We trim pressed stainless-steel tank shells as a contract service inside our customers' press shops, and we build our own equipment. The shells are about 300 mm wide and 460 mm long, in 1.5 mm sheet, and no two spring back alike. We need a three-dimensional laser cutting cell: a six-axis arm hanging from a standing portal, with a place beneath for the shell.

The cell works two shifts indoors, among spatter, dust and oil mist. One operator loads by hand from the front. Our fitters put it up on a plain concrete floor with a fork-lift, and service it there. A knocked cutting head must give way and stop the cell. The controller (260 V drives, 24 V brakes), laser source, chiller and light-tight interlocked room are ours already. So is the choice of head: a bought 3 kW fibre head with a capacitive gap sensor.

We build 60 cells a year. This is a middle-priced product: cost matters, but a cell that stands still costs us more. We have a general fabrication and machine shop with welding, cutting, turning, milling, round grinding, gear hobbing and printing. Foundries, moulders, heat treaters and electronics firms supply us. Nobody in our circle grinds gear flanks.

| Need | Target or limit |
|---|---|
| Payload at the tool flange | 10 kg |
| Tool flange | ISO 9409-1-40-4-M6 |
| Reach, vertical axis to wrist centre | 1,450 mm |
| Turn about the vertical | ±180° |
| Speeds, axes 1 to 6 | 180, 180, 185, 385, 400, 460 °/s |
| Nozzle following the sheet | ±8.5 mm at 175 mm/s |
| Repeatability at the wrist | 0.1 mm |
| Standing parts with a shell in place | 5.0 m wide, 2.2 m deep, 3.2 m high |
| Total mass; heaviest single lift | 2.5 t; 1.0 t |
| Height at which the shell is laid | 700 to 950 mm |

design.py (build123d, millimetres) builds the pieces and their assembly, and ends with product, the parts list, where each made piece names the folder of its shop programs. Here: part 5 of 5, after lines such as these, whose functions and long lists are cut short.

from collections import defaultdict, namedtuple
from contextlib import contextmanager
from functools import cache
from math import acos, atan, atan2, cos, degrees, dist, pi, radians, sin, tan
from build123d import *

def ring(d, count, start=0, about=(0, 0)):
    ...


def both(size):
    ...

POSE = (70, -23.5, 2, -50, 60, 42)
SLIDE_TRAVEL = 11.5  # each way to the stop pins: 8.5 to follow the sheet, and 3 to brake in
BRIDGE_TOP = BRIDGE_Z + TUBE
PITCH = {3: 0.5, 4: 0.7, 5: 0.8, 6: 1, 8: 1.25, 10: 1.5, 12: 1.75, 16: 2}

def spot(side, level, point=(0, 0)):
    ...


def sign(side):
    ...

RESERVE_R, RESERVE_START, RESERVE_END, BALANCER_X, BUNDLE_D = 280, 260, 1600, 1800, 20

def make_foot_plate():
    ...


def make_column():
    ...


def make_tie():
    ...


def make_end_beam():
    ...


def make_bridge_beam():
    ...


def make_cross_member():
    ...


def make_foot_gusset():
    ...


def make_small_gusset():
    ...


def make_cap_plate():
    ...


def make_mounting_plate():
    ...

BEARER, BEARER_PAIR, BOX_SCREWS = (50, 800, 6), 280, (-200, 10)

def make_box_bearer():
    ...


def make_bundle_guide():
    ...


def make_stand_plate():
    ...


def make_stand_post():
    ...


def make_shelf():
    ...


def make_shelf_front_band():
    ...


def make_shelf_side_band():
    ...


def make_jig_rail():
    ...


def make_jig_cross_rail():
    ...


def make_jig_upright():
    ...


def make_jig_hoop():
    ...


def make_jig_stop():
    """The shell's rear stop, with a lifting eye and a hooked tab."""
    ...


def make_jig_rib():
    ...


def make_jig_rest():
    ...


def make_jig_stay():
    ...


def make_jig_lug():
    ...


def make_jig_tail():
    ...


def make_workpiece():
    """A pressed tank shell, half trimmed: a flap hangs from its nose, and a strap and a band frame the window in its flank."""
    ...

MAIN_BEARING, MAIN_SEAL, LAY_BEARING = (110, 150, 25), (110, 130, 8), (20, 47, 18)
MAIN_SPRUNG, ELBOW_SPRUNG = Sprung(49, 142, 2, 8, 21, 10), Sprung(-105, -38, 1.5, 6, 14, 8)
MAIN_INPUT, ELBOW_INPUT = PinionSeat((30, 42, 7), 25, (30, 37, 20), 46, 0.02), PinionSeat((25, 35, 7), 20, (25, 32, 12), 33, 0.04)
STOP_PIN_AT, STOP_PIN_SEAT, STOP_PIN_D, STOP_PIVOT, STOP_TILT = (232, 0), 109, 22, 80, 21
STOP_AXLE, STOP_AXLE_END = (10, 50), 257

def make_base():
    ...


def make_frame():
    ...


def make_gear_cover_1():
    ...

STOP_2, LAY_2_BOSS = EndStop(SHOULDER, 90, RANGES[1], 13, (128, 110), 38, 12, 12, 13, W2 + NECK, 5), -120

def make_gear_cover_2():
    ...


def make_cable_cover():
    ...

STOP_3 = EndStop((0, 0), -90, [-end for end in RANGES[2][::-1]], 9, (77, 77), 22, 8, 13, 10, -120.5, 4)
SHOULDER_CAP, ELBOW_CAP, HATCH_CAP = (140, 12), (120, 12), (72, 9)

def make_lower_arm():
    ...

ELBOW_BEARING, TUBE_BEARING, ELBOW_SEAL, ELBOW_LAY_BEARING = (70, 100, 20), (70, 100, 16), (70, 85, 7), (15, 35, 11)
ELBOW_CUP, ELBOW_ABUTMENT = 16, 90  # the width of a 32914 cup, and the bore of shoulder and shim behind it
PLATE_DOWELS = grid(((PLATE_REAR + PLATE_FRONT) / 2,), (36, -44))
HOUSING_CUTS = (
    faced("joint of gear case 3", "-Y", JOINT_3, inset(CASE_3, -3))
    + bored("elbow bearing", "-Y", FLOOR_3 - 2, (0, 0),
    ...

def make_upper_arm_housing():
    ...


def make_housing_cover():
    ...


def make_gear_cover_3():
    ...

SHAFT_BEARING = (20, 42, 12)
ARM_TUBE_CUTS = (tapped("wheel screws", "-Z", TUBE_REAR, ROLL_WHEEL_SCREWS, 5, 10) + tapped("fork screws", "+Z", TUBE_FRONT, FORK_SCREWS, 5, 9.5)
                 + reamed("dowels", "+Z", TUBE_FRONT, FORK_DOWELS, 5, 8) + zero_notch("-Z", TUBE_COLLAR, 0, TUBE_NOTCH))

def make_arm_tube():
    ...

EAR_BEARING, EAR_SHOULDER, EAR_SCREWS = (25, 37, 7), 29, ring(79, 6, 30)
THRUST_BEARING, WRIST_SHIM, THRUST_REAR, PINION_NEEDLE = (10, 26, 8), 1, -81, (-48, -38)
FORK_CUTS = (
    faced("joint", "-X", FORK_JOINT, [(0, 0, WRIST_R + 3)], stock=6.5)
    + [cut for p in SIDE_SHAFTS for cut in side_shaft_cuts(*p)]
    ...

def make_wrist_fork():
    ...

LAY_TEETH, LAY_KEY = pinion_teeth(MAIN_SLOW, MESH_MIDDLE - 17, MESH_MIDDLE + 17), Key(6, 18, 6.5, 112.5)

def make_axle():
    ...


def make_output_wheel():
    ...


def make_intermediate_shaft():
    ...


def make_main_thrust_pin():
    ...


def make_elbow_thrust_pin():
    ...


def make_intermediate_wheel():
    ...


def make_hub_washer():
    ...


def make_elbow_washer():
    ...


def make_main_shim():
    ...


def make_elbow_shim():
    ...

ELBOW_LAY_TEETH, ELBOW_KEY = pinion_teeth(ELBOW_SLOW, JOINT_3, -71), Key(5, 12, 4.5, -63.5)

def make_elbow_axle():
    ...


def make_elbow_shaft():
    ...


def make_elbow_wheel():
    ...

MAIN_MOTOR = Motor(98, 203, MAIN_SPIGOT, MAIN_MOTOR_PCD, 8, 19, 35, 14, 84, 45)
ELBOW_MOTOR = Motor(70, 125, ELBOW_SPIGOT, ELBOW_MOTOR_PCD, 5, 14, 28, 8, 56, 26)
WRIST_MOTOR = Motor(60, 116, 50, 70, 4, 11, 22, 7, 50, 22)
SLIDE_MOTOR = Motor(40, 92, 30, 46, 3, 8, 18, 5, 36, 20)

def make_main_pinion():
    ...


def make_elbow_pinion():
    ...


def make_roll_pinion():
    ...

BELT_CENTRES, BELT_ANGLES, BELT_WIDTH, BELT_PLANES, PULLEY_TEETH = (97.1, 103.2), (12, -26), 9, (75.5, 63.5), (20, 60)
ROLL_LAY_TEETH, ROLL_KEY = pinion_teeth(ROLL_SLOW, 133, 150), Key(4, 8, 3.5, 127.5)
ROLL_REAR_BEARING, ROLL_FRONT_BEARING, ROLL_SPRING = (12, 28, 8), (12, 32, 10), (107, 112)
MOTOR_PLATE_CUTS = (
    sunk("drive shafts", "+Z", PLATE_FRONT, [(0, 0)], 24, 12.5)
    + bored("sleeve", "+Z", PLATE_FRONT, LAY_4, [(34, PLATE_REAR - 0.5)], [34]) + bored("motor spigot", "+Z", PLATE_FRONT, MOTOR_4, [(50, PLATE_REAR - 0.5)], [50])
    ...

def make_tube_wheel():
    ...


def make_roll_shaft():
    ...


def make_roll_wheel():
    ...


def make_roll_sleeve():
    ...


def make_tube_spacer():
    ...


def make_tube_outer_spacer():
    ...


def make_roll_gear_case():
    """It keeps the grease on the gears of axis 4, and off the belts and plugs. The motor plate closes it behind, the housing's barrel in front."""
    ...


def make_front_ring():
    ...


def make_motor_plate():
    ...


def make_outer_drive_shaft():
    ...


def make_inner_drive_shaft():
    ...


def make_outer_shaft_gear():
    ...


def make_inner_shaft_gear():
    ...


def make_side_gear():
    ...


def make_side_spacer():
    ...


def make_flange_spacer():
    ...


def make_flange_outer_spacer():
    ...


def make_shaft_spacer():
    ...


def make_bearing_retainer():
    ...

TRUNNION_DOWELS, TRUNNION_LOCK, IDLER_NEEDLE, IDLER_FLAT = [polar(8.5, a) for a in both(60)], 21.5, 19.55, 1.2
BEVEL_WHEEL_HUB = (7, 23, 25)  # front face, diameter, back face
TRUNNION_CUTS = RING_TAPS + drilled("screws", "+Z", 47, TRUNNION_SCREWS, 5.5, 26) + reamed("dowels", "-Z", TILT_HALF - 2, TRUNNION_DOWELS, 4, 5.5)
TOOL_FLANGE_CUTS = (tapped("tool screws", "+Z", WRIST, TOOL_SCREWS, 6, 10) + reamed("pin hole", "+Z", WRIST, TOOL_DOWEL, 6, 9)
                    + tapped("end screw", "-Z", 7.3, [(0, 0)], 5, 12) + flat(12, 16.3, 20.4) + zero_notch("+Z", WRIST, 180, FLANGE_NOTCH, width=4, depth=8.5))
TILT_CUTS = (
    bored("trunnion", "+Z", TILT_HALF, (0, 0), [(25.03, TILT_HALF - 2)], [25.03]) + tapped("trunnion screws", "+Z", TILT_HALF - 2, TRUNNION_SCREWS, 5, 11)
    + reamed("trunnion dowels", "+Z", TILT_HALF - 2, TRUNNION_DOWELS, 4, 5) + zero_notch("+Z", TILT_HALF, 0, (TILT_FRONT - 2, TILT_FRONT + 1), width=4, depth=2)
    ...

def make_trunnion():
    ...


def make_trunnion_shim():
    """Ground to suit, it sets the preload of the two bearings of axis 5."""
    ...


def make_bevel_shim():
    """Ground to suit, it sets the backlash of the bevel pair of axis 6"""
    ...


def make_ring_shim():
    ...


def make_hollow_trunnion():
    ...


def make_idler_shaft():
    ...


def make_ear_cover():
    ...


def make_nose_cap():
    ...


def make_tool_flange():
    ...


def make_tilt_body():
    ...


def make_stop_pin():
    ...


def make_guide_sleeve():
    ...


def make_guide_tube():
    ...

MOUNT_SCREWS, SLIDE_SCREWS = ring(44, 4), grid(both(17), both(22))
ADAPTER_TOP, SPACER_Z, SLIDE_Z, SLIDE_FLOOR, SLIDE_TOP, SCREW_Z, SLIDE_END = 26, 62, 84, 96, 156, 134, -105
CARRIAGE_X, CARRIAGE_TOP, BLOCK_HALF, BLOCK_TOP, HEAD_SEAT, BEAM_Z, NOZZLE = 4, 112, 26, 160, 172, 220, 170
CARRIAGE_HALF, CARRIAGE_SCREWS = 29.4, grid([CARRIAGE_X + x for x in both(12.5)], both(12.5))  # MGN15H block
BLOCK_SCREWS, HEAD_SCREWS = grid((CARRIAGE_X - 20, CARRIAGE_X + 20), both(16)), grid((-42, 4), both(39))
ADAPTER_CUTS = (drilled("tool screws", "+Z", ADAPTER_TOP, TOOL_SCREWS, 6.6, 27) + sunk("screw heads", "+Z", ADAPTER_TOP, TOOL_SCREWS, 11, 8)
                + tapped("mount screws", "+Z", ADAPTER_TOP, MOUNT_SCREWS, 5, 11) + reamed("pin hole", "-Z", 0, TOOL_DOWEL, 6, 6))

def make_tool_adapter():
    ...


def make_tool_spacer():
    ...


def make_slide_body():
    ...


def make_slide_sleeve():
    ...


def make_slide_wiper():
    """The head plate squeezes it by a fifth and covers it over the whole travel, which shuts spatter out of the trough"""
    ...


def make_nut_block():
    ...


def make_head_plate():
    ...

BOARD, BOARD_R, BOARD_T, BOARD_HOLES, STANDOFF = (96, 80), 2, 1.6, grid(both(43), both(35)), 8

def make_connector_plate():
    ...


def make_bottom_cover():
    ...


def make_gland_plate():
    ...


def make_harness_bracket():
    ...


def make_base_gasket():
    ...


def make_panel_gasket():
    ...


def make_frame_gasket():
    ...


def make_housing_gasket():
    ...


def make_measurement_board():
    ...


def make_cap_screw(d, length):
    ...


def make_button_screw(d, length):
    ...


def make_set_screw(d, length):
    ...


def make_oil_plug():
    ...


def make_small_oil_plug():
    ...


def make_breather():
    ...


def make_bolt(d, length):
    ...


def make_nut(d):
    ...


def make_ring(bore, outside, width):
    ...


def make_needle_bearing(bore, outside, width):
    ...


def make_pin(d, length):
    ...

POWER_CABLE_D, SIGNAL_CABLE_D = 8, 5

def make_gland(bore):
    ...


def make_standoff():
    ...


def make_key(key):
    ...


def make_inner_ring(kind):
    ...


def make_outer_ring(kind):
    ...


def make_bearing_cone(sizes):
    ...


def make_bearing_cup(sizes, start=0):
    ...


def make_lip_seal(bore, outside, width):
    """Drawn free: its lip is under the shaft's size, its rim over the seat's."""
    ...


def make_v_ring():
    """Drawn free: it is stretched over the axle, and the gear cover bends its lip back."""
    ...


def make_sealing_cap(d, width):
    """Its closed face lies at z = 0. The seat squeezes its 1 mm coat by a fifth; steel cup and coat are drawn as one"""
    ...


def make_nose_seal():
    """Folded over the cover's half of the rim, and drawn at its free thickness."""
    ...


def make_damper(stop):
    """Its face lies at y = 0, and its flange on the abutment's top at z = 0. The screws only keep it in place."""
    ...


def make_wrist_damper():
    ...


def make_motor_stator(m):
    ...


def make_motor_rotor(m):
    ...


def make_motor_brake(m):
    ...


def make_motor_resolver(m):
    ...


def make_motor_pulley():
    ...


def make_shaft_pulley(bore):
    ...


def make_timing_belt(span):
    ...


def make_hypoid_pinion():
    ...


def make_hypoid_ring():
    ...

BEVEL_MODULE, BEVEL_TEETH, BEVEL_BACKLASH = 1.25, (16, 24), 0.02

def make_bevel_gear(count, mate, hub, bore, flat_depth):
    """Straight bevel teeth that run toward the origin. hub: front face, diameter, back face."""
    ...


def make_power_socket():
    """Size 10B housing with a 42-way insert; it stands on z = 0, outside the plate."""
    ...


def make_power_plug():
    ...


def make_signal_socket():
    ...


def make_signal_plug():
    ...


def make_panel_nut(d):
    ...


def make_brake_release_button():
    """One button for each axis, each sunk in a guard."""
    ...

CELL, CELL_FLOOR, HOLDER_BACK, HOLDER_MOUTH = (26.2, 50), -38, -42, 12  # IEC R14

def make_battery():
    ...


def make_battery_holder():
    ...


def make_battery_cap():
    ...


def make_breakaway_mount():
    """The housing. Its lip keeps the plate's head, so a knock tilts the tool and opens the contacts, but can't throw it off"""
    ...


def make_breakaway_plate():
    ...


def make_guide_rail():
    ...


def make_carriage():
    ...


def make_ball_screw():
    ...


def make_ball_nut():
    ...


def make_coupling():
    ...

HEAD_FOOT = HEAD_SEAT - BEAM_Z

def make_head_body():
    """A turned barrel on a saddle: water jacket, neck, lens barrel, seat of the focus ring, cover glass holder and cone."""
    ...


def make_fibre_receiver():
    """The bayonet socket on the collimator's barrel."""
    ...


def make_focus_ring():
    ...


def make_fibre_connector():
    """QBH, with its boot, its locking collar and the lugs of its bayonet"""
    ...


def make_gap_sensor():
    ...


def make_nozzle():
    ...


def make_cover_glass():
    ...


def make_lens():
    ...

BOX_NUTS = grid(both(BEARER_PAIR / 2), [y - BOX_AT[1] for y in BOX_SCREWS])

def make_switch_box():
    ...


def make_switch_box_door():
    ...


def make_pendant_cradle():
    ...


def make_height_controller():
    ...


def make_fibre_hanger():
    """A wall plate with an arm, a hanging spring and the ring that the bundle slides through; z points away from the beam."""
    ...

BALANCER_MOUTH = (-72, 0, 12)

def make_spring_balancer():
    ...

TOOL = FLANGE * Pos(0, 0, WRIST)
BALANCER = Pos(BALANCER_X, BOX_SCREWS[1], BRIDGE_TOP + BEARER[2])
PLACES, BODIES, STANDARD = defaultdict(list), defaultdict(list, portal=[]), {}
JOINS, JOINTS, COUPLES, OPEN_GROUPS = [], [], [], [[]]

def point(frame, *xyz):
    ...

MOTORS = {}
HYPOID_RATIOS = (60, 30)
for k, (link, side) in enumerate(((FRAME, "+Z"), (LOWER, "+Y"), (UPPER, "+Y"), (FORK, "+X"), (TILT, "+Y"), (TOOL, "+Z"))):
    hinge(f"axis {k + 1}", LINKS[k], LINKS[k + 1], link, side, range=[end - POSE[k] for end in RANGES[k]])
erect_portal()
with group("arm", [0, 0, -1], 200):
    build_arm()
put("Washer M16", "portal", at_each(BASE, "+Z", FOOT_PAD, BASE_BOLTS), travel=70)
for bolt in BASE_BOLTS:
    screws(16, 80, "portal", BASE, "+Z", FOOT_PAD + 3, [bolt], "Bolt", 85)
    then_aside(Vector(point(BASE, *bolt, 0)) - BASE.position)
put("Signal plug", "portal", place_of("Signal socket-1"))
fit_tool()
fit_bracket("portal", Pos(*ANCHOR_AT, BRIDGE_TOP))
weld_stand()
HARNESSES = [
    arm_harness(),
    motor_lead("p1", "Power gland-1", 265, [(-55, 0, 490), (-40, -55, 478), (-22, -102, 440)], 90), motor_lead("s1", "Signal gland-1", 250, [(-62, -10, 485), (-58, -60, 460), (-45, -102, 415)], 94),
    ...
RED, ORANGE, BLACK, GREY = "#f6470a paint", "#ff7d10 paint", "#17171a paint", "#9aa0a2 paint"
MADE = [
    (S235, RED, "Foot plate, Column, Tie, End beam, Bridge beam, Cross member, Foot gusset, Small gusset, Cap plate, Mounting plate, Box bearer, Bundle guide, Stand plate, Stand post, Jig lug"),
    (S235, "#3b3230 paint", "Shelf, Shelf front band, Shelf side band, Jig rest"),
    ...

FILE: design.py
BEARINGS = {"32922": MAIN_BEARING, "NU2204": LAY_BEARING, "32914": ELBOW_BEARING, "71914": TUBE_BEARING, "NU202": ELBOW_LAY_BEARING,
            "6001": ROLL_REAR_BEARING, "6201": ROLL_FRONT_BEARING, "6004": SHAFT_BEARING,
            "7000": THRUST_BEARING, "71804": (20, 32, 7), "71805": EAR_BEARING, "6800": (10, 19, 5), "608": (8, 22, 7)}
NAMED_BEARINGS = {"32922": ("taper roller bearing 32922, 110 x 150 x 25", 1250), "NU2204": ("cylindrical roller bearing NU 2204, 20 x 47 x 18", 140),
                  "71914": ("angular contact ball bearing 71914 AC, 70 x 100 x 16", 340), "NU202": ("cylindrical roller bearing NU 202, 15 x 35 x 11", 47),
                  "7000": ("angular contact ball bearing 7000 A, 10 x 26 x 8, ground for preloaded pairs", 19), "71804": ("angular contact ball bearing 71804, 20 x 32 x 7", 18),
                  "32914": ("taper roller bearing 32914, 70 x 100 x 20", 490), "71805": ("sealed angular contact ball bearing 71805, 25 x 37 x 7", 21),
                  "6201": ("shielded deep groove ball bearing 6201-2Z, 12 x 32 x 10", 37)}
MOTOR_TYPES = {"Main": ("AC servo motor 260 V 6 A 1.5 kW 4.8 N m 4500 rpm with 24 V brake and resolver", 7000), "Elbow": ("AC servo motor 260 V 3.5 A 750 W 2.4 N m 4500 rpm with 24 V brake and resolver", 2800),
               "Wrist": ("AC servo motor 260 V 1.2 A 200 W 0.64 N m 5000 rpm with 24 V brake and resolver", 1500), "Slide": ("AC servo motor 260 V 1 A 100 W 0.32 N m 5000 rpm with 24 V brake and resolver", 650)}


def bought(name, finish, material, grams=None, **more):
    return {"bought": name, "finish": finish, "material": material, **({"grams": grams} if grams else {}), **more}


def thread(male, d, start, end, pitch=None):
    return {"male": male, "d": d, "pitch": pitch or PITCH[d], "from": list(start), "to": list(end)}


def rubber(name, finish="black rubber"):
    return bought(name, finish, "rubber NBR")


def pulley(count, bore, reach, z, grams):
    return bought(f"timing pulley HTD 3M, {count} teeth, bore {bore}", "aluminium", "aluminium", grams, threads=[thread(False, 4, (reach, 0, z), (bore / 2, 0, z))])


POWER_CONNECTOR = "heavy-duty connector set 10B, panel housing with locking lever and hood, 42 poles 10 A 400 V"
CUTTING_HEAD = "fibre laser cutting head 3 kW, 103 mm collimation, 150 mm focus, with capacitive gap sensor"
# The tool's weight puts 7 N m on the mount, and an emergency stop 28.
BREAKAWAY = "captive spring-loaded collision mount, 70 mm, tilting at 40 N m and reseating itself, with two opening contacts 24 V and lead"
CONTROL_BOX = "nozzle height control unit in a steel box 450 x 362 x 268, with main switch, 6 A fuse, servo driver, 24 V I/O and pendant cradle"
BOUGHT = {
    **{f"Bearing {kind} {which}": bought(NAMED_BEARINGS[kind][0], "steel", "steel", round(NAMED_BEARINGS[kind][1] * share)) if kind in NAMED_BEARINGS else {"bought": f"BEARING {kind}"}
       for kind in BEARINGS for which, share in zip(("inner", "outer"), (0.62, 0.38) if kind.startswith("329") else (0.4, 0.6))},  # taper rollers stay on their cone
    **{f"{size} motor {part}": bought(name, "steel" if part == "rotor" else ORANGE if size == "Main" else "black paint", "steel", round(grams * share))
       for size, (name, grams) in MOTOR_TYPES.items() for part, share in (("stator", 0.52), ("rotor", 0.24), ("brake", 0.18), ("resolver", 0.06))},
    "Washer M16": {"bought": "ISO7089 M16", "finish": RED}, "Nut M16": {"bought": "ISO4032 M16", "finish": RED}, "Nut M10": {"bought": "ISO4032 M10"},
    "Washer M6": {"bought": "ISO7089 M6"}, "Washer M4": {"bought": "ISO7089 M4"}, "Lock nut M8": {"bought": "ISO4035 M8x1"},
    "Floor anchor M16": bought("wedge anchor M16, the part above the floor", RED, "steel", threads=[thread(True, 16, (0, 0, 0), (0, 0, 66))]),
    "Floor anchor M10": bought("wedge anchor M10, the part above the floor", "zinc steel", "steel", threads=[thread(True, 10, (0, 0, 0), (0, 0, 30))]),
    "Wide washer M5": bought("washer ISO 7093 M5", "steel", "steel"), "Wide washer M3": bought("washer ISO 7093 M3", "steel", "steel"),
    **{f"{size} key": bought(f"parallel key DIN 6885 A {key.width} x {key.width} x {key.length}", "steel", "steel") for size, key in (("Intermediate", LAY_KEY), ("Elbow", ELBOW_KEY), ("Roll", ROLL_KEY))},
    "Needle bearing": bought("drawn cup needle bearing HK 1010", "steel", "steel", 4), "Pinion needle bearing": bought("drawn cup needle bearing HK 1210", "steel", "steel", 5),
    "Thrust washer": bought("thrust washer AS 1024", "steel", "steel"), "Idler thrust washer": bought("PTFE-faced steel thrust washer 10 x 20 x 1.5", "steel", "steel"),
    "Nose seal": bought("self-adhesive EPDM foam tape 20 x 4.5", "black rubber", "foam"),
    "Main pinion bearing": bought("drawn cup needle bearing HK 3020", "steel", "steel", 38), "Elbow pinion bearing": bought("drawn cup needle bearing HK 2512", "steel", "steel", 20),
    **{f"{size} pinion seal": bought("FKM shaft seal {} x {} x {}".format(*seat.seal), "black rubber", "rubber FKM") for size, seat in (("Main", MAIN_INPUT), ("Elbow", ELBOW_INPUT))},
    "Pinion shims": bought("shim rings DIN 988 19 x 26, a pack of about 1 mm chosen to suit", "steel", "steel"),
    # At rated torque the tapered teeth push their shafts back with 63 N on axes 1 and 2, 34 N on axis 3 and 9 N on axis 4.
    # The springs give more over the whole float; above that the taper locks itself.
    "Main spring": bought("compression spring 1.25 x 7.5, 13.5 coils, free length 32, fitted 21, 97 N", "steel", "spring steel", 3),
    "Elbow spring": bought("compression spring 0.9 x 5.6, 12.5 coils, free length 22, fitted 14, 49 N", "steel", "spring steel", 1),
    "Roll spring": bought("wave spring 31.6 x 27, free length 8, fitted 5, 30 N", "steel", "spring steel", 2),
    "Main seal": rubber("shaft seal with dust lip 110 x 130 x 8"), "Elbow seal": rubber("shaft seal with dust lip 70 x 85 x 7"),
    "Tube seal": rubber("shaft seal with dust lip 80 x 95 x 8"), "Flange seal": rubber("shaft seal 22 x 30 x 4"), "V-ring": rubber("V-ring seal 110 L"),
    "Shoulder cap": rubber("rubber-coated sealing cap 140 x 12", ORANGE), "Elbow cap": rubber("rubber-coated sealing cap 120 x 12", ORANGE),
    "Hatch cap": rubber("rubber-coated sealing cap 72 x 9", ORANGE), "Tilt body cap": rubber("rubber-coated sealing cap 35 x 7", ORANGE),
    **{f"{name} damper": bought(f"polyurethane stop pad {stop.length} x {stop.thick}, 95 Shore A, bonded on a steel angle", "#5a2a14 plastic", "TPU") for name, stop in (("Shoulder", STOP_2), ("Elbow", STOP_3))},
    "Wrist damper": bought("polyurethane push-in buffer 12 x 11", "#5a2a14 plastic", "TPU"),
    "Oil plug": bought("magnetic screw plug DIN 908 M16 x 1.5 with seal", ORANGE, "steel", threads=[thread(True, 16, (0, 0, 0), (0, 0, -10), 1.5)]),
    "Small oil plug": bought("magnetic screw plug DIN 908 M10 x 1 with seal", ORANGE, "steel", threads=[thread(True, 10, (0, 0, 0), (0, 0, -8), 1)]),
    "Breather": bought("gearbox breather M16 x 1.5 with filter cap", ORANGE, "brass", 60, threads=[thread(True, 16, (0, 0, 0), (0, 0, -10), 1.5)]),
    **{f"{kind} gland": bought(f"cable gland M16 x 1.5 for {d} mm cable", "nickel", "brass", threads=[thread(True, 16, (0, 0, 0), (0, 0, -5), 1.5)]) for kind, d in (("Power", 8), ("Signal", 5))},
    "Motor pulley": pulley(PULLEY_TEETH[0], 11, 11, 9, 20), "Outer pulley": pulley(PULLEY_TEETH[1], 19, 27, 0, 60), "Inner pulley": pulley(PULLEY_TEETH[1], 10, 27, 0, 68),
    **{f"Timing belt {number}": bought(f"timing belt HTD {length}-3M-9", "black rubber", "rubber CR", 8) for number, length in ((5, 318), (6, 330))},
    **{f"Hypoid {part} {number}": bought(f"high-ratio hypoid reducer set, 68 mm ring of 60 teeth, {ratio} to 1, lapped in pairs", "steel", "steel",
                                        **({"threads": [thread(False, 5, (0, 0, -104.7), (0, 0, -93))]} if part == "pinion" else {}))
       for number, ratio in zip((5, 6), HYPOID_RATIOS) for part in ("pinion", "ring")},
    **{f"Bevel {part}": bought(f"hardened bevel gear, module {BEVEL_MODULE}, {count} teeth, lapped in pairs", "steel", "steel") for part, count in zip(("pinion", "wheel"), BEVEL_TEETH)},
    "Power socket": bought(POWER_CONNECTOR, "grey paint", "aluminium", 160), "Power plug": bought(POWER_CONNECTOR, "aluminium", "aluminium", 190),
    "Signal socket": bought("panel socket M23, 12 poles", "nickel", "brass", 50, threads=[thread(True, 20, (0, 0, 0), (0, 0, -14), 1.5), thread(True, 23, (0, 0, 4), (0, 0, 16), 1)]),
    "Signal plug": bought("cable plug M23 with locking ring, 12 poles", "nickel", "brass", 90, threads=[thread(False, 23, (0, 0, 8), (0, 0, 16), 1)]),
    "Brake release button": bought("sealed push button unit, six guarded changeover buttons 24 V 3 A, with quenching diodes and socket", "black plastic", "PA6", 70),
    **{f"Panel nut M{d}": bought(f"panel nut M{d} x {pitch}", "nickel", "brass", threads=[thread(False, d, (0, 0, 0), (0, 0, 4), pitch)]) for d, pitch in ((20, 1.5), (32, 1.5))},
    "Battery": bought("primary lithium cell ER26500, 3.6 V 8.5 Ah", "blue plastic", "steel", 52),
    "Battery holder": bought("panel holder for one C cell, with spring contact, fuse and leads", "black plastic", "PA6", 25,
                             threads=[thread(True, 32, (0, 0, 0), (0, 0, -12), 1.5), thread(True, 32, (0, 0, 3), (0, 0, HOLDER_MOUTH), 1.5)]),
    "Battery cap": bought("sealed screw cap of the panel holder, with the plus contact", "black plastic", "PA6", 8, threads=[thread(False, 32, (0, 0, 4), (0, 0, HOLDER_MOUTH), 1.5)]),
    "Standoff": bought("hexagon standoff M3 x 8, male and female", "brass", "brass", threads=[thread(True, 3, (0, 0, 0), (0, 0, -3)), thread(False, 3, (0, 0, STANDOFF), (0, 0, 2))]),
    "Breakaway mount": bought(BREAKAWAY, BLACK, "aluminium", 270),
    "Breakaway plate": bought(BREAKAWAY, BLACK, "aluminium", 200, threads=[thread(False, 5, (*p, SPACER_Z), (*p, SPACER_Z - 13)) for p in SLIDE_SCREWS]),
    "Guide rail": bought("linear guide MGN15H, rail 100", "steel", "steel", 106),
    "Carriage": bought("linear guide MGN15H, rail 100", "steel", "steel", 92, threads=[thread(False, 3, (*p, CARRIAGE_TOP), (*p, CARRIAGE_TOP - 5)) for p in CARRIAGE_SCREWS]),
    "Ball screw": bought("ball screw 10 x 4 with flanged nut", "steel", "steel", threads=[thread(True, 8, (0, 0, -79), (0, 0, -73), 1)]),
    "Ball nut": bought("ball screw 10 x 4 with flanged nut", "steel", "steel"),
    "Coupling": bought("bellows clamp coupling 19 x 21, bores 6 and 8", "aluminium", "aluminium", 14),
    **{piece: bought(CUTTING_HEAD, finish, material, grams) for piece, finish, material, grams in (
        ("Head body", "aluminium", "aluminium", 1750), ("Fibre receiver", "#2a35b8 paint", "aluminium", 320), ("Focus ring", "#6f68b8 paint", "aluminium", 130),
        ("Gap sensor", "stainless steel", "stainless steel", 250),
        ("Nozzle", "copper", "copper", 25), ("Lens", "clear", "glass", 6), ("Cover glass", "clear", "glass", 3))},
    "Fibre connector": bought("QBH fibre connector with bayonet lock", "stainless steel", "stainless steel", 300),
    "Switch box": bought(CONTROL_BOX, GREY, "steel", 10000, threads=[thread(False, 6, (*p, 0), (*p, 9)) for p in BOX_NUTS]),
    **{piece: bought(CONTROL_BOX, finish, "steel", grams) for piece, finish, grams in (
        ("Switch box door", GREY, 1800), ("Height controller", "black paint", 2000), ("Pendant cradle", "black paint", 600))},
    "Workpiece": bought("pressed tank shell, the part that is being trimmed", "stainless steel", "steel", prop=True),
    "Spring balancer": bought("hose balancer 10 to 20 N, set to 17 N, with 1.6 m of cord, a cord stop and a 20 mm hose clamp", "black plastic", "steel", 550, threads=[thread(False, 6, (0, 0, 0), (0, 0, 12))]),
    "Fibre hanger": bought("spring hose hanger with wall plate and guide ring", "zinc steel", "steel", 300)}
BOUGHT["Wrist motor stator"]["threads"] = [thread(False, WRIST_MOTOR.screw, (*p, 0), (*p, -WRIST_MOTOR.flange)) for p in ring(WRIST_MOTOR.circle, 4, 45)]
BOUGHT["Head body"]["threads"] = [thread(False, 4, (y, HEAD_FOOT, x), (y, HEAD_FOOT + 8, x)) for x, y in HEAD_SCREWS]
for painted in ("Screw M8x25", "Screw M5x20", "Button screw M4x10"):  # the cover screws are painted with the arm
    STANDARD[painted]["finish"] = ORANGE
STANDARD["Bolt M16x65"]["finish"] = STANDARD["Bolt M10x20"]["finish"] = RED


def placed(piece, shape):
    return [place * shape for place in PLACES[piece]]


def close_dowels(cuts, position=0.02):
    return {"features": [{"at": list(spot(cut.side, cut.level - 2 * sign(cut.side), p)), "size": "H7", "position": position} for cut in cuts if cut.kind == "ream" for p in cut.at]}


def pose(*angles):
    return {f"axis {k + 1}": angle - POSE[k] for k, angle in enumerate(angles)}


if __name__ == "__main__":
    assembly = Compound(children=[
        *placed("Foot plate", make_foot_plate()),  # Foot plate
        *placed("Column", make_column()),  # Column
        *placed("Tie", make_tie()),  # Tie
        *placed("Cap plate", make_cap_plate()),  # Cap plate
        *placed("Foot gusset", make_foot_gusset()),  # Foot gusset
        *placed("Small gusset", make_small_gusset()),  # Small gusset
        *placed("Floor anchor M16", make_pin(16, 66)),  # Floor anchor M16
        *placed("Washer M16", make_ring(17, 30, 3)),  # Washer M16
        *placed("Nut M16", make_nut(16)),  # Nut M16
        *placed("Bridge beam", make_bridge_beam()),  # Bridge beam
        *placed("Cross member", make_cross_member()),  # Cross member
        *placed("Mounting plate", make_mounting_plate()),  # Mounting plate
        *placed("Box bearer", make_box_bearer()),  # Box bearer
        *placed("Bundle guide", make_bundle_guide()),  # Bundle guide
        *placed("Spring balancer", make_spring_balancer()),  # Spring balancer
        *placed("End beam", make_end_beam()),  # End beam
        *placed("Bolt M16x65", make_bolt(16, 65)),  # Bolt M16x65
        *placed("Guide sleeve", make_guide_sleeve()),  # Guide sleeve
        *placed("Fibre hanger", make_fibre_hanger()),  # Fibre hanger
        *placed("Screw M6x12", make_cap_screw(6, 12)),  # Screw M6x12
        *placed("Washer M6", make_ring(6.4, 12, 1.6)),  # Washer M6
        *placed("Screw M6x10", make_cap_screw(6, 10)),  # Screw M6x10
        *placed("Switch box", make_switch_box()),  # Switch box
        *placed("Switch box door", make_switch_box_door()),  # Switch box door
        *placed("Height controller", make_height_controller()),  # Height controller
        *placed("Pendant cradle", make_pendant_cradle()),  # Pendant cradle
        *placed("Screw M6x16", make_cap_screw(6, 16)),  # Screw M6x16
        *placed("Frame", make_frame()),  # Frame
        *placed("Main seal", make_lip_seal(*MAIN_SEAL)),  # Main seal
        *placed("Bearing 32922 inner", make_bearing_cone(MAIN_BEARING)),  # Bearing 32922 inner
        *placed("Bearing 32922 outer", make_bearing_cup(MAIN_BEARING)),  # Bearing 32922 outer
        *placed("Main spring", make_ring(5, 7.5, MAIN_SPRUNG.spring)),  # Main spring
        *placed("Main thrust pin", make_main_thrust_pin()),  # Main thrust pin
        *placed("Bearing NU2204 inner", make_inner_ring("NU2204")),  # Bearing NU2204 inner
        *placed("Bearing NU2204 outer", make_outer_ring("NU2204")),  # Bearing NU2204 outer
        *placed("Intermediate shaft", make_intermediate_shaft()),  # Intermediate shaft
        *placed("Intermediate key", make_key(LAY_KEY)),  # Intermediate key
        *placed("Intermediate wheel", make_intermediate_wheel()),  # Intermediate wheel
        *placed("Axle", make_axle()),  # Axle
        *placed("Dowel 10x24", make_pin(10, 24)),  # Dowel 10x24
        *placed("Output wheel", make_output_wheel()),  # Output wheel
        *placed("Screw M8x25", make_cap_screw(8, 25)),  # Screw M8x25
        *placed("Dowel 8x20", make_pin(8, 20)),  # Dowel 8x20
        *placed("Gear cover 1", make_gear_cover_1()),  # Gear cover 1
        *placed("Main shim", make_main_shim()),  # Main shim
        *placed("V-ring", make_v_ring()),  # V-ring
        *placed("Gear cover 2", make_gear_cover_2()),  # Gear cover 2
        *placed("Oil plug", make_oil_plug()),  # Oil plug
        *placed("Breather", make_breather()),  # Breather
        *placed("Shoulder damper", make_damper(STOP_2)),  # Shoulder damper
        *placed("Main pinion bearing", make_needle_bearing(*MAIN_INPUT.needle)),  # Main pinion bearing
        *placed("Main pinion seal", make_lip_seal(*MAIN_INPUT.seal)),  # Main pinion seal
        *placed("Main motor stator", make_motor_stator(MAIN_MOTOR)),  # Main motor stator
        *placed("Main motor brake", make_motor_brake(MAIN_MOTOR)),  # Main motor brake
        *placed("Main motor resolver", make_motor_resolver(MAIN_MOTOR)),  # Main motor resolver
        *placed("Main motor rotor", make_motor_rotor(MAIN_MOTOR)),  # Main motor rotor
        *placed("Main pinion", make_main_pinion()),  # Main pinion
        *placed("Set screw M6x6", make_set_screw(6, 6)),  # Set screw M6x6
        *placed("Gland plate", make_gland_plate()),  # Gland plate
        *placed("Screw M5x12", make_cap_screw(5, 12)),  # Screw M5x12
        *placed("Power gland", make_gland(POWER_CABLE_D)),  # Power gland
        *placed("Signal gland", make_gland(SIGNAL_CABLE_D)),  # Signal gland
        *placed("Harness bracket", make_harness_bracket()),  # Harness bracket
        *placed("Screw M6x8", make_cap_screw(6, 8)),  # Screw M6x8
        *placed("Base", make_base()),  # Base
        *placed("Guide tube", make_guide_tube()),  # Guide tube
        *placed("Stop pin", make_stop_pin()),  # Stop pin
        *placed("Dowel 10x50", make_pin(*STOP_AXLE)),  # Dowel 10x50
        *placed("Hub washer", make_hub_washer()),  # Hub washer
        *placed("Screw M10x40", make_cap_screw(10, 40)),  # Screw M10x40
        *placed("Panel gasket", make_panel_gasket()),  # Panel gasket
        *placed("Connector plate", make_connector_plate()),  # Connector plate
        *placed("Power socket", make_power_socket()),  # Power socket
        *placed("Power plug", make_power_plug()),  # Power plug
        *placed("Screw M4x8", make_cap_screw(4, 8)),  # Screw M4x8
        *placed("Signal socket", make_signal_socket()),  # Signal socket
        *placed("Panel nut M20", make_panel_nut(20)),  # Panel nut M20
        *placed("Brake release button", make_brake_release_button()),  # Brake release button
        *placed("Battery holder", make_battery_holder()),  # Battery holder
        *placed("Panel nut M32", make_panel_nut(32)),  # Panel nut M32
        *placed("Battery cap", make_battery_cap()),  # Battery cap
        *placed("Battery", make_battery()),  # Battery
        *placed("Standoff", make_standoff()),  # Standoff
        *placed("Measurement board", make_measurement_board()),  # Measurement board
        *placed("Screw M3x6", make_cap_screw(3, 6)),  # Screw M3x6
        *placed("Button screw M5x12", make_button_screw(5, 12)),  # Button screw M5x12
        *placed("Lower arm", make_lower_arm()),  # Lower arm
        *placed("Upper arm housing", make_upper_arm_housing()),  # Upper arm housing
        *placed("Elbow seal", make_lip_seal(*ELBOW_SEAL)),  # Elbow seal
        *placed("Bearing 32914 inner", make_bearing_cone(ELBOW_BEARING)),  # Bearing 32914 inner
        *placed("Bearing 32914 outer", make_bearing_cup(ELBOW_BEARING, ELBOW_BEARING[2] - ELBOW_CUP)),  # Bearing 32914 outer
        *placed("Bearing 71914 inner", make_inner_ring("71914")),  # Bearing 71914 inner
        *placed("Bearing 71914 outer", make_outer_ring("71914")),  # Bearing 71914 outer
        *placed("Elbow spring", make_ring(3.8, 5.6, ELBOW_SPRUNG.spring)),  # Elbow spring
        *placed("Elbow thrust pin", make_elbow_thrust_pin()),  # Elbow thrust pin
        *placed("Bearing NU202 inner", make_inner_ring("NU202")),  # Bearing NU202 inner
        *placed("Bearing NU202 outer", make_outer_ring("NU202")),  # Bearing NU202 outer
        *placed("Elbow shaft", make_elbow_shaft()),  # Elbow shaft
        *placed("Elbow key", make_key(ELBOW_KEY)),  # Elbow key
        *placed("Elbow wheel", make_elbow_wheel()),  # Elbow wheel
        *placed("Elbow axle", make_elbow_axle()),  # Elbow axle
        *placed("Dowel 5x16", make_pin(5, 16)),  # Dowel 5x16
        *placed("Gear cover 3", make_gear_cover_3()),  # Gear cover 3
        *placed("Elbow shim", make_elbow_shim()),  # Elbow shim
        *placed("Screw M5x20", make_cap_screw(5, 20)),  # Screw M5x20
        *placed("Small oil plug", make_small_oil_plug()),  # Small oil plug
        *placed("Elbow damper", make_damper(STOP_3)),  # Elbow damper
        *placed("Elbow pinion bearing", make_needle_bearing(*ELBOW_INPUT.needle)),  # Elbow pinion bearing
        *placed("Elbow pinion seal", make_lip_seal(*ELBOW_INPUT.seal)),  # Elbow pinion seal
        *placed("Elbow motor stator", make_motor_stator(ELBOW_MOTOR)),  # Elbow motor stator
        *placed("Elbow motor brake", make_motor_brake(ELBOW_MOTOR)),  # Elbow motor brake
        *placed("Elbow motor resolver", make_motor_resolver(ELBOW_MOTOR)),  # Elbow motor resolver
        *placed("Elbow motor rotor", make_motor_rotor(ELBOW_MOTOR)),  # Elbow motor rotor
        *placed("Elbow pinion", make_elbow_pinion()),  # Elbow pinion
        *placed("Set screw M5x5", make_set_screw(5, 5)),  # Set screw M5x5
        *placed("Screw M5x16", make_cap_screw(5, 16)),  # Screw M5x16
        *placed("Motor plate", make_motor_plate()),  # Motor plate
        *placed("Roll sleeve", make_roll_sleeve()),  # Roll sleeve
        *placed("Roll spring", make_ring(27, 31.6, ROLL_SPRING[1] - ROLL_SPRING[0])),  # Roll spring
        *placed("Roll gear case", make_roll_gear_case()),  # Roll gear case
        *placed("Washer M4", make_ring(4.3, 9, 0.8)),  # Washer M4
        *placed("Bearing 6001 inner", make_inner_ring("6001")),  # Bearing 6001 inner
        *placed("Bearing 6001 outer", make_outer_ring("6001")),  # Bearing 6001 outer
        *placed("Bearing 6201 inner", make_inner_ring("6201")),  # Bearing 6201 inner
        *placed("Bearing 6201 outer", make_outer_ring("6201")),  # Bearing 6201 outer
        *placed("Roll shaft", make_roll_shaft()),  # Roll shaft
        *placed("Roll key", make_key(ROLL_KEY)),  # Roll key
        *placed("Roll wheel", make_roll_wheel()),  # Roll wheel
        *placed("Wrist motor stator", make_motor_stator(WRIST_MOTOR)),  # Wrist motor stator
        *placed("Wrist motor brake", make_motor_brake(WRIST_MOTOR)),  # Wrist motor brake
        *placed("Wrist motor resolver", make_motor_resolver(WRIST_MOTOR)),  # Wrist motor resolver
        *placed("Wrist motor rotor", make_motor_rotor(WRIST_MOTOR)),  # Wrist motor rotor
        *placed("Roll pinion", make_roll_pinion()),  # Roll pinion
        *placed("Set screw M4x4", make_set_screw(4, 4)),  # Set screw M4x4
        *placed("Screw M4x16", make_cap_screw(4, 16)),  # Screw M4x16
        *placed("Motor pulley", make_motor_pulley()),  # Motor pulley
        *placed("Set screw M4x5", make_set_screw(4, 5)),  # Set screw M4x5
        *placed("Screw M6x35", make_cap_screw(6, 35)),  # Screw M6x35
        *placed("Arm tube", make_arm_tube()),  # Arm tube
        *placed("Front ring", make_front_ring()),  # Front ring
        *placed("Tube seal", make_lip_seal(80, 95, 8)),  # Tube seal
        *placed("Tube spacer", make_tube_spacer()),  # Tube spacer
        *placed("Tube outer spacer", make_tube_outer_spacer()),  # Tube outer spacer
        *placed("Bearing 6004 inner", make_inner_ring("6004")),  # Bearing 6004 inner
        *placed("Bearing 6004 outer", make_outer_ring("6004")),  # Bearing 6004 outer
        *placed("Tube wheel", make_tube_wheel()),  # Tube wheel
        *placed("Outer drive shaft", make_outer_drive_shaft()),  # Outer drive shaft
        *placed("Needle bearing", make_needle_bearing(10, 14, 10)),  # Needle bearing
        *placed("Outer shaft gear", make_outer_shaft_gear()),  # Outer shaft gear
        *placed("Inner drive shaft", make_inner_drive_shaft()),  # Inner drive shaft
        *placed("Thrust washer", make_ring(10.1, 24, 1)),  # Thrust washer
        *placed("Inner shaft gear", make_inner_shaft_gear()),  # Inner shaft gear
        *placed("Shaft spacer", make_shaft_spacer()),  # Shaft spacer
        *placed("Outer pulley", make_shaft_pulley(19)),  # Outer pulley
        *placed("Inner pulley", make_shaft_pulley(10)),  # Inner pulley
        *placed("Timing belt 5", make_timing_belt(BELT_CENTRES[0])),  # Timing belt 5
        *placed("Timing belt 6", make_timing_belt(BELT_CENTRES[1])),  # Timing belt 6
        *placed("Wrist fork", make_wrist_fork()),  # Wrist fork
        *placed("Wrist damper", make_wrist_damper()),  # Wrist damper
        *placed("Pinion needle bearing", make_needle_bearing(12, 16, 10)),  # Pinion needle bearing
        *placed("Hypoid pinion 5", make_hypoid_pinion()),  # Hypoid pinion 5
        *placed("Bearing 7000 inner", make_inner_ring("7000")),  # Bearing 7000 inner
        *placed("Bearing 7000 outer", make_outer_ring("7000")),  # Bearing 7000 outer
        *placed("Side spacer", make_side_spacer()),  # Side spacer
        *placed("Pinion shims", make_ring(19, 25.9, WRIST_SHIM)),  # Pinion shims
        *placed("Bearing retainer", make_bearing_retainer()),  # Bearing retainer
        *placed("Screw M3x10", make_cap_screw(3, 10)),  # Screw M3x10
        *placed("Side gear", make_side_gear()),  # Side gear
        *placed("Wide washer M5", make_ring(5.3, 15, 1.2)),  # Wide washer M5
        *placed("Button screw M5x10", make_button_screw(5, 10)),  # Button screw M5x10
        *placed("Hypoid pinion 6", make_hypoid_pinion()),  # Hypoid pinion 6
        *placed("Screw M5x25", make_cap_screw(5, 25)),  # Screw M5x25
        *placed("Tilt body", make_tilt_body()),  # Tilt body
        *placed("Bearing 71804 inner", make_inner_ring("71804")),  # Bearing 71804 inner
        *placed("Bearing 71804 outer", make_outer_ring("71804")),  # Bearing 71804 outer
        *placed("Flange spacer", make_flange_spacer()),  # Flange spacer
        *placed("Flange outer spacer", make_flange_outer_spacer()),  # Flange outer spacer
        *placed("Nose cap", make_nose_cap()),  # Nose cap
        *placed("Flange seal", make_lip_seal(22, 30, 4)),  # Flange seal
        *placed("Screw M3x12", make_cap_screw(3, 12)),  # Screw M3x12
        *placed("Tool flange", make_tool_flange()),  # Tool flange
        *placed("Bevel shim", make_bevel_shim()),  # Bevel shim
        *placed("Bevel wheel", make_bevel_gear(*BEVEL_TEETH[::-1], BEVEL_WHEEL_HUB, 12, 1)),  # Bevel wheel
        *placed("Tilt body cap", make_sealing_cap(35, 7)),  # Tilt body cap
        *placed("Bearing 71805 inner", make_inner_ring("71805")),  # Bearing 71805 inner
        *placed("Bearing 71805 outer", make_outer_ring("71805")),  # Bearing 71805 outer
        *placed("Dowel 4x10", make_pin(4, 10)),  # Dowel 4x10
        *placed("Trunnion", make_trunnion()),  # Trunnion
        *placed("Trunnion shim", make_trunnion_shim()),  # Trunnion shim
        *placed("Ring shim", make_ring_shim()),  # Ring shim
        *placed("Screw M5x30", make_cap_screw(5, 30)),  # Screw M5x30
        *placed("Hypoid ring 5", make_hypoid_ring()),  # Hypoid ring 5
        *placed("Button screw M4x12", make_button_screw(4, 12)),  # Button screw M4x12
        *placed("Hollow trunnion", make_hollow_trunnion()),  # Hollow trunnion
        *placed("Idler thrust washer", make_ring(10.2, 20, 1.5)),  # Idler thrust washer
        *placed("Bearing 6800 inner", make_inner_ring("6800")),  # Bearing 6800 inner
        *placed("Bearing 6800 outer", make_outer_ring("6800")),  # Bearing 6800 outer
        *placed("Idler shaft", make_idler_shaft()),  # Idler shaft
        *placed("Bevel pinion", make_bevel_gear(*BEVEL_TEETH, (10.5, 17, 18), 8, IDLER_FLAT)),  # Bevel pinion
        *placed("Wide washer M3", make_ring(3.2, 9, 0.8)),  # Wide washer M3
        *placed("Button screw M3x8", make_button_screw(3, 8)),  # Button screw M3x8
        *placed("Set screw M3x10", make_set_screw(3, 10)),  # Set screw M3x10
        *placed("Hypoid ring 6", make_hypoid_ring()),  # Hypoid ring 6
        *placed("Ear cover", make_ear_cover()),  # Ear cover
        *placed("Button screw M4x10", make_button_screw(4, 10)),  # Button screw M4x10
        *placed("Elbow washer", make_elbow_washer()),  # Elbow washer
        *placed("Screw M8x30", make_cap_screw(8, 30)),  # Screw M8x30
        *placed("Shoulder cap", make_sealing_cap(*SHOULDER_CAP)),  # Shoulder cap
        *placed("Elbow cap", make_sealing_cap(*ELBOW_CAP)),  # Elbow cap
        *placed("Hatch cap", make_sealing_cap(*HATCH_CAP)),  # Hatch cap
        *placed("Housing gasket", make_housing_gasket()),  # Housing gasket
        *placed("Nose seal", make_nose_seal()),  # Nose seal
        *placed("Housing cover", make_housing_cover()),  # Housing cover
        *placed("Screw M6x20", make_cap_screw(6, 20)),  # Screw M6x20
        *placed("Frame gasket", make_frame_gasket()),  # Frame gasket

        *placed("Cable cover", make_cable_cover()),  # Cable cover
        *placed("Base gasket", make_base_gasket()),  # Base gasket
        *placed("Bottom cover", make_bottom_cover()),  # Bottom cover
        *placed("Bolt M16x80", make_bolt(16, 80)),  # Bolt M16x80
        *placed("Signal plug", make_signal_plug()),  # Signal plug
        *placed("Dowel 6x12", make_pin(6, 12)),  # Dowel 6x12
        *placed("Tool adapter", make_tool_adapter()),  # Tool adapter
        *placed("Screw M6x25", make_cap_screw(6, 25)),  # Screw M6x25
        *placed("Breakaway mount", make_breakaway_mount()),  # Breakaway mount
        *placed("Breakaway plate", make_breakaway_plate()),  # Breakaway plate
        *placed("Tool spacer", make_tool_spacer()),  # Tool spacer
        *placed("Slide body", make_slide_body()),  # Slide body
        *placed("Screw M5x45", make_cap_screw(5, 45)),  # Screw M5x45
        *placed("Dowel 8x36", make_pin(8, 36)),  # Dowel 8x36
        *placed("Guide rail", make_guide_rail()),  # Guide rail
        *placed("Carriage", make_carriage()),  # Carriage
        *placed("Nut block", make_nut_block()),  # Nut block
        *placed("Ball nut", make_ball_nut()),  # Ball nut
        *placed("Screw M3x40", make_cap_screw(3, 40)),  # Screw M3x40
        *placed("Ball screw", make_ball_screw()),  # Ball screw
        *placed("Bearing 608 inner", make_inner_ring("608")),  # Bearing 608 inner
        *placed("Bearing 608 outer", make_outer_ring("608")),  # Bearing 608 outer
        *placed("Lock nut M8", make_nut(8)),  # Lock nut M8
        *placed("Coupling", make_coupling()),  # Coupling
        *placed("Slide sleeve", make_slide_sleeve()),  # Slide sleeve
        *placed("Slide wiper", make_slide_wiper()),  # Slide wiper
        *placed("Slide motor stator", make_motor_stator(SLIDE_MOTOR)),  # Slide motor stator
        *placed("Slide motor brake", make_motor_brake(SLIDE_MOTOR)),  # Slide motor brake
        *placed("Slide motor resolver", make_motor_resolver(SLIDE_MOTOR)),  # Slide motor resolver
        *placed("Slide motor rotor", make_motor_rotor(SLIDE_MOTOR)),  # Slide motor rotor
        *placed("Head plate", make_head_plate()),  # Head plate
        *placed("Screw M4x20", make_cap_screw(4, 20)),  # Screw M4x20
        *placed("Head body", make_head_body()),  # Head body
        *placed("Fibre receiver", make_fibre_receiver()),  # Fibre receiver
        *placed("Focus ring", make_focus_ring()),  # Focus ring
        *placed("Gap sensor", make_gap_sensor()),  # Gap sensor
        *placed("Nozzle", make_nozzle()),  # Nozzle
        *placed("Cover glass", make_cover_glass()),  # Cover glass
        *placed("Lens", make_lens()),  # Lens
        *placed("Fibre connector", make_fibre_connector()),  # Fibre connector
        *placed("Stand plate", make_stand_plate()),  # Stand plate
        *placed("Stand post", make_stand_post()),  # Stand post
        *placed("Shelf front band", make_shelf_front_band()),  # Shelf front band
        *placed("Shelf side band", make_shelf_side_band()),  # Shelf side band
        *placed("Shelf", make_shelf()),  # Shelf
        *placed("Jig upright", make_jig_upright()),  # Jig upright
        *placed("Jig rail", make_jig_rail()),  # Jig rail
        *placed("Jig cross rail", make_jig_cross_rail()),  # Jig cross rail
        *placed("Jig stop", make_jig_stop()),  # Jig stop
        *placed("Jig rib", make_jig_rib()),  # Jig rib
        *placed("Jig rest", make_jig_rest()),  # Jig rest
        *placed("Jig stay", make_jig_stay()),  # Jig stay
        *placed("Jig lug", make_jig_lug()),  # Jig lug
        *placed("Jig tail", make_jig_tail()),  # Jig tail
        *placed("Bolt M10x20", make_bolt(10, 20)),  # Bolt M10x20
        *placed("Jig hoop", make_jig_hoop()),  # Jig hoop
        *placed("Floor anchor M10", make_pin(10, 30)),  # Floor anchor M10
        *placed("Nut M10", make_nut(10)),  # Nut M10
        *placed("Workpiece", make_workpiece()),  # Workpiece
    ])

    # Rated torque after the gearing (98% for a spur stage, 62% for a hypoid set), peak torque and speed.
    # The peaks, and both figures of axis 6, are current limits that teeth and bearings bear; the motors could give more.
    RATINGS = ((660, 1400, 180), (660, 1400, 180), (212, 400, 185), (30, 50, 385), (26, 50, 400), (8, 12, 460))
    product = {
        "name": "Gantry laser cutting cell with a hanging six-axis arm",
        "yearly": 60,
        "pieces": {**{name: {"folder": name.lower().replace(" ", "_"), "material": material, "finish": finish} for material, finish, names in MADE for name in names.split(", ")},
                   **STANDARD, **BOUGHT},
        "bodies": dict(BODIES),
        "joins": JOINS,
        "joints": JOINTS,
        "couples": COUPLES,
        "stops": [{"joint": "height slide", "at": at, "between": ["Nut block-1", f"Dowel 8x36-{k + 1}"]} for k, at in enumerate(both(SLIDE_TRAVEL))]
                 + [{"joint": "stop pin", "at": at, "between": ["Stop pin-1", "Base-1"]} for at in both(STOP_TILT)],
        "followers": [{"joint": "stop pin", "between": ["Stop pin-1", "Gear cover 1-1"], "pushed": True}],
        "drives": [{"joint": f"axis {k + 1}", "by": list(MOTORS[k + 1]), "rated": rated, "peak": peak, "speed": speed, "brake": True, **({"with": f"axis {k}"} if k > 3 else {})}
                   for k, (rated, peak, speed) in enumerate(RATINGS)] + [{"joint": "height slide", "by": list(MOTORS[7]), "rated": 400, "peak": 600, "speed": 175, "brake": True}],
        # The arm's rating; slide and head take up 7 kg of it.
        "tools": [{"on": "Tool flange-1", "at": point(TOOL, 0, 0, 0), "payload_kg": 10}],
        # Each gear cover is lined up on its bearing seats and screwed down; its dowel holes are then reamed through both pieces.
        # Dowel holes that are blind in both pieces are held to close positions.
        "tolerances": {"together": [["Frame", "Gear cover 1"], ["Frame", "Gear cover 2"], ["Upper arm housing", "Gear cover 3"]],
                       "Arm tube": close_dowels(ARM_TUBE_CUTS), "Wrist fork": close_dowels(FORK_CUTS), "Tilt body": close_dowels(TILT_CUTS, 0.01), "Trunnion": close_dowels(TRUNNION_CUTS, 0.01),
                       "Upper arm housing": close_dowels([cut for cut in HOUSING_CUTS if cut.at == PLATE_DOWELS]), "Motor plate": close_dowels(MOTOR_PLATE_CUTS),
                       "Tool flange": close_dowels(TOOL_FLANGE_CUTS), "Tool adapter": close_dowels(ADAPTER_CUTS)},
        "harnesses": HARNESSES,
        # The balancer's cord is clamped to the bundle at the tip of the U, and follows that spot along the leg that pays out
        "cables": [{"d": 2, "finish": "steel", "through": [["portal", point(BALANCER, *BALANCER_MOUTH), [-1, 0, 0]], ["portal", [RESERVE_END + BUNDLE_D / 2, BOX_SCREWS[1], BRIDGE_TOP + BUNDLE_D / 2], [-1, 0, 0]]]}],
        "order": OPEN_GROUPS[0],
        "show": [{"move": {**pose(*angles), "height slide": slide}, "seconds": seconds} for angles, slide, seconds in (
            ((70, -23.5, 30, -50, 60, 42), -8, 0.8), ((1.5, -22.7, 33.4, -12, -11, 12), -8, 1.4), ((2, -23.5, 27.5, -12, -4, 12), 4, 0.6), ((1.7, -17.1, 24, -12, -7, 12), 6, 0.7),
            ((3.1, -12.7, 20.7, -12, -8, 12), 2, 0.6), ((5.3, -4.2, 18.7, -9, -29, 13), -2, 0.6), ((8.4, -6.9, 20.8, -8, -27, 15), 3, 0.6), ((9.7, -15.5, 30.4, -7, -17, 16), -8, 0.7))],
        "stands": False,
        "mounted": [f"{piece}-{k + 1}" for piece in ("Foot plate", "Stand plate", "Floor anchor M16", "Floor anchor M10") for k in range(len(PLACES[piece]))],
        # The arm's 250 kg, and an estimate for portal, stand, switch box and tool
        "spec": {"grams": 2_150_000, "mates": [["Tool flange-1", "PCD 40"]]},
    }
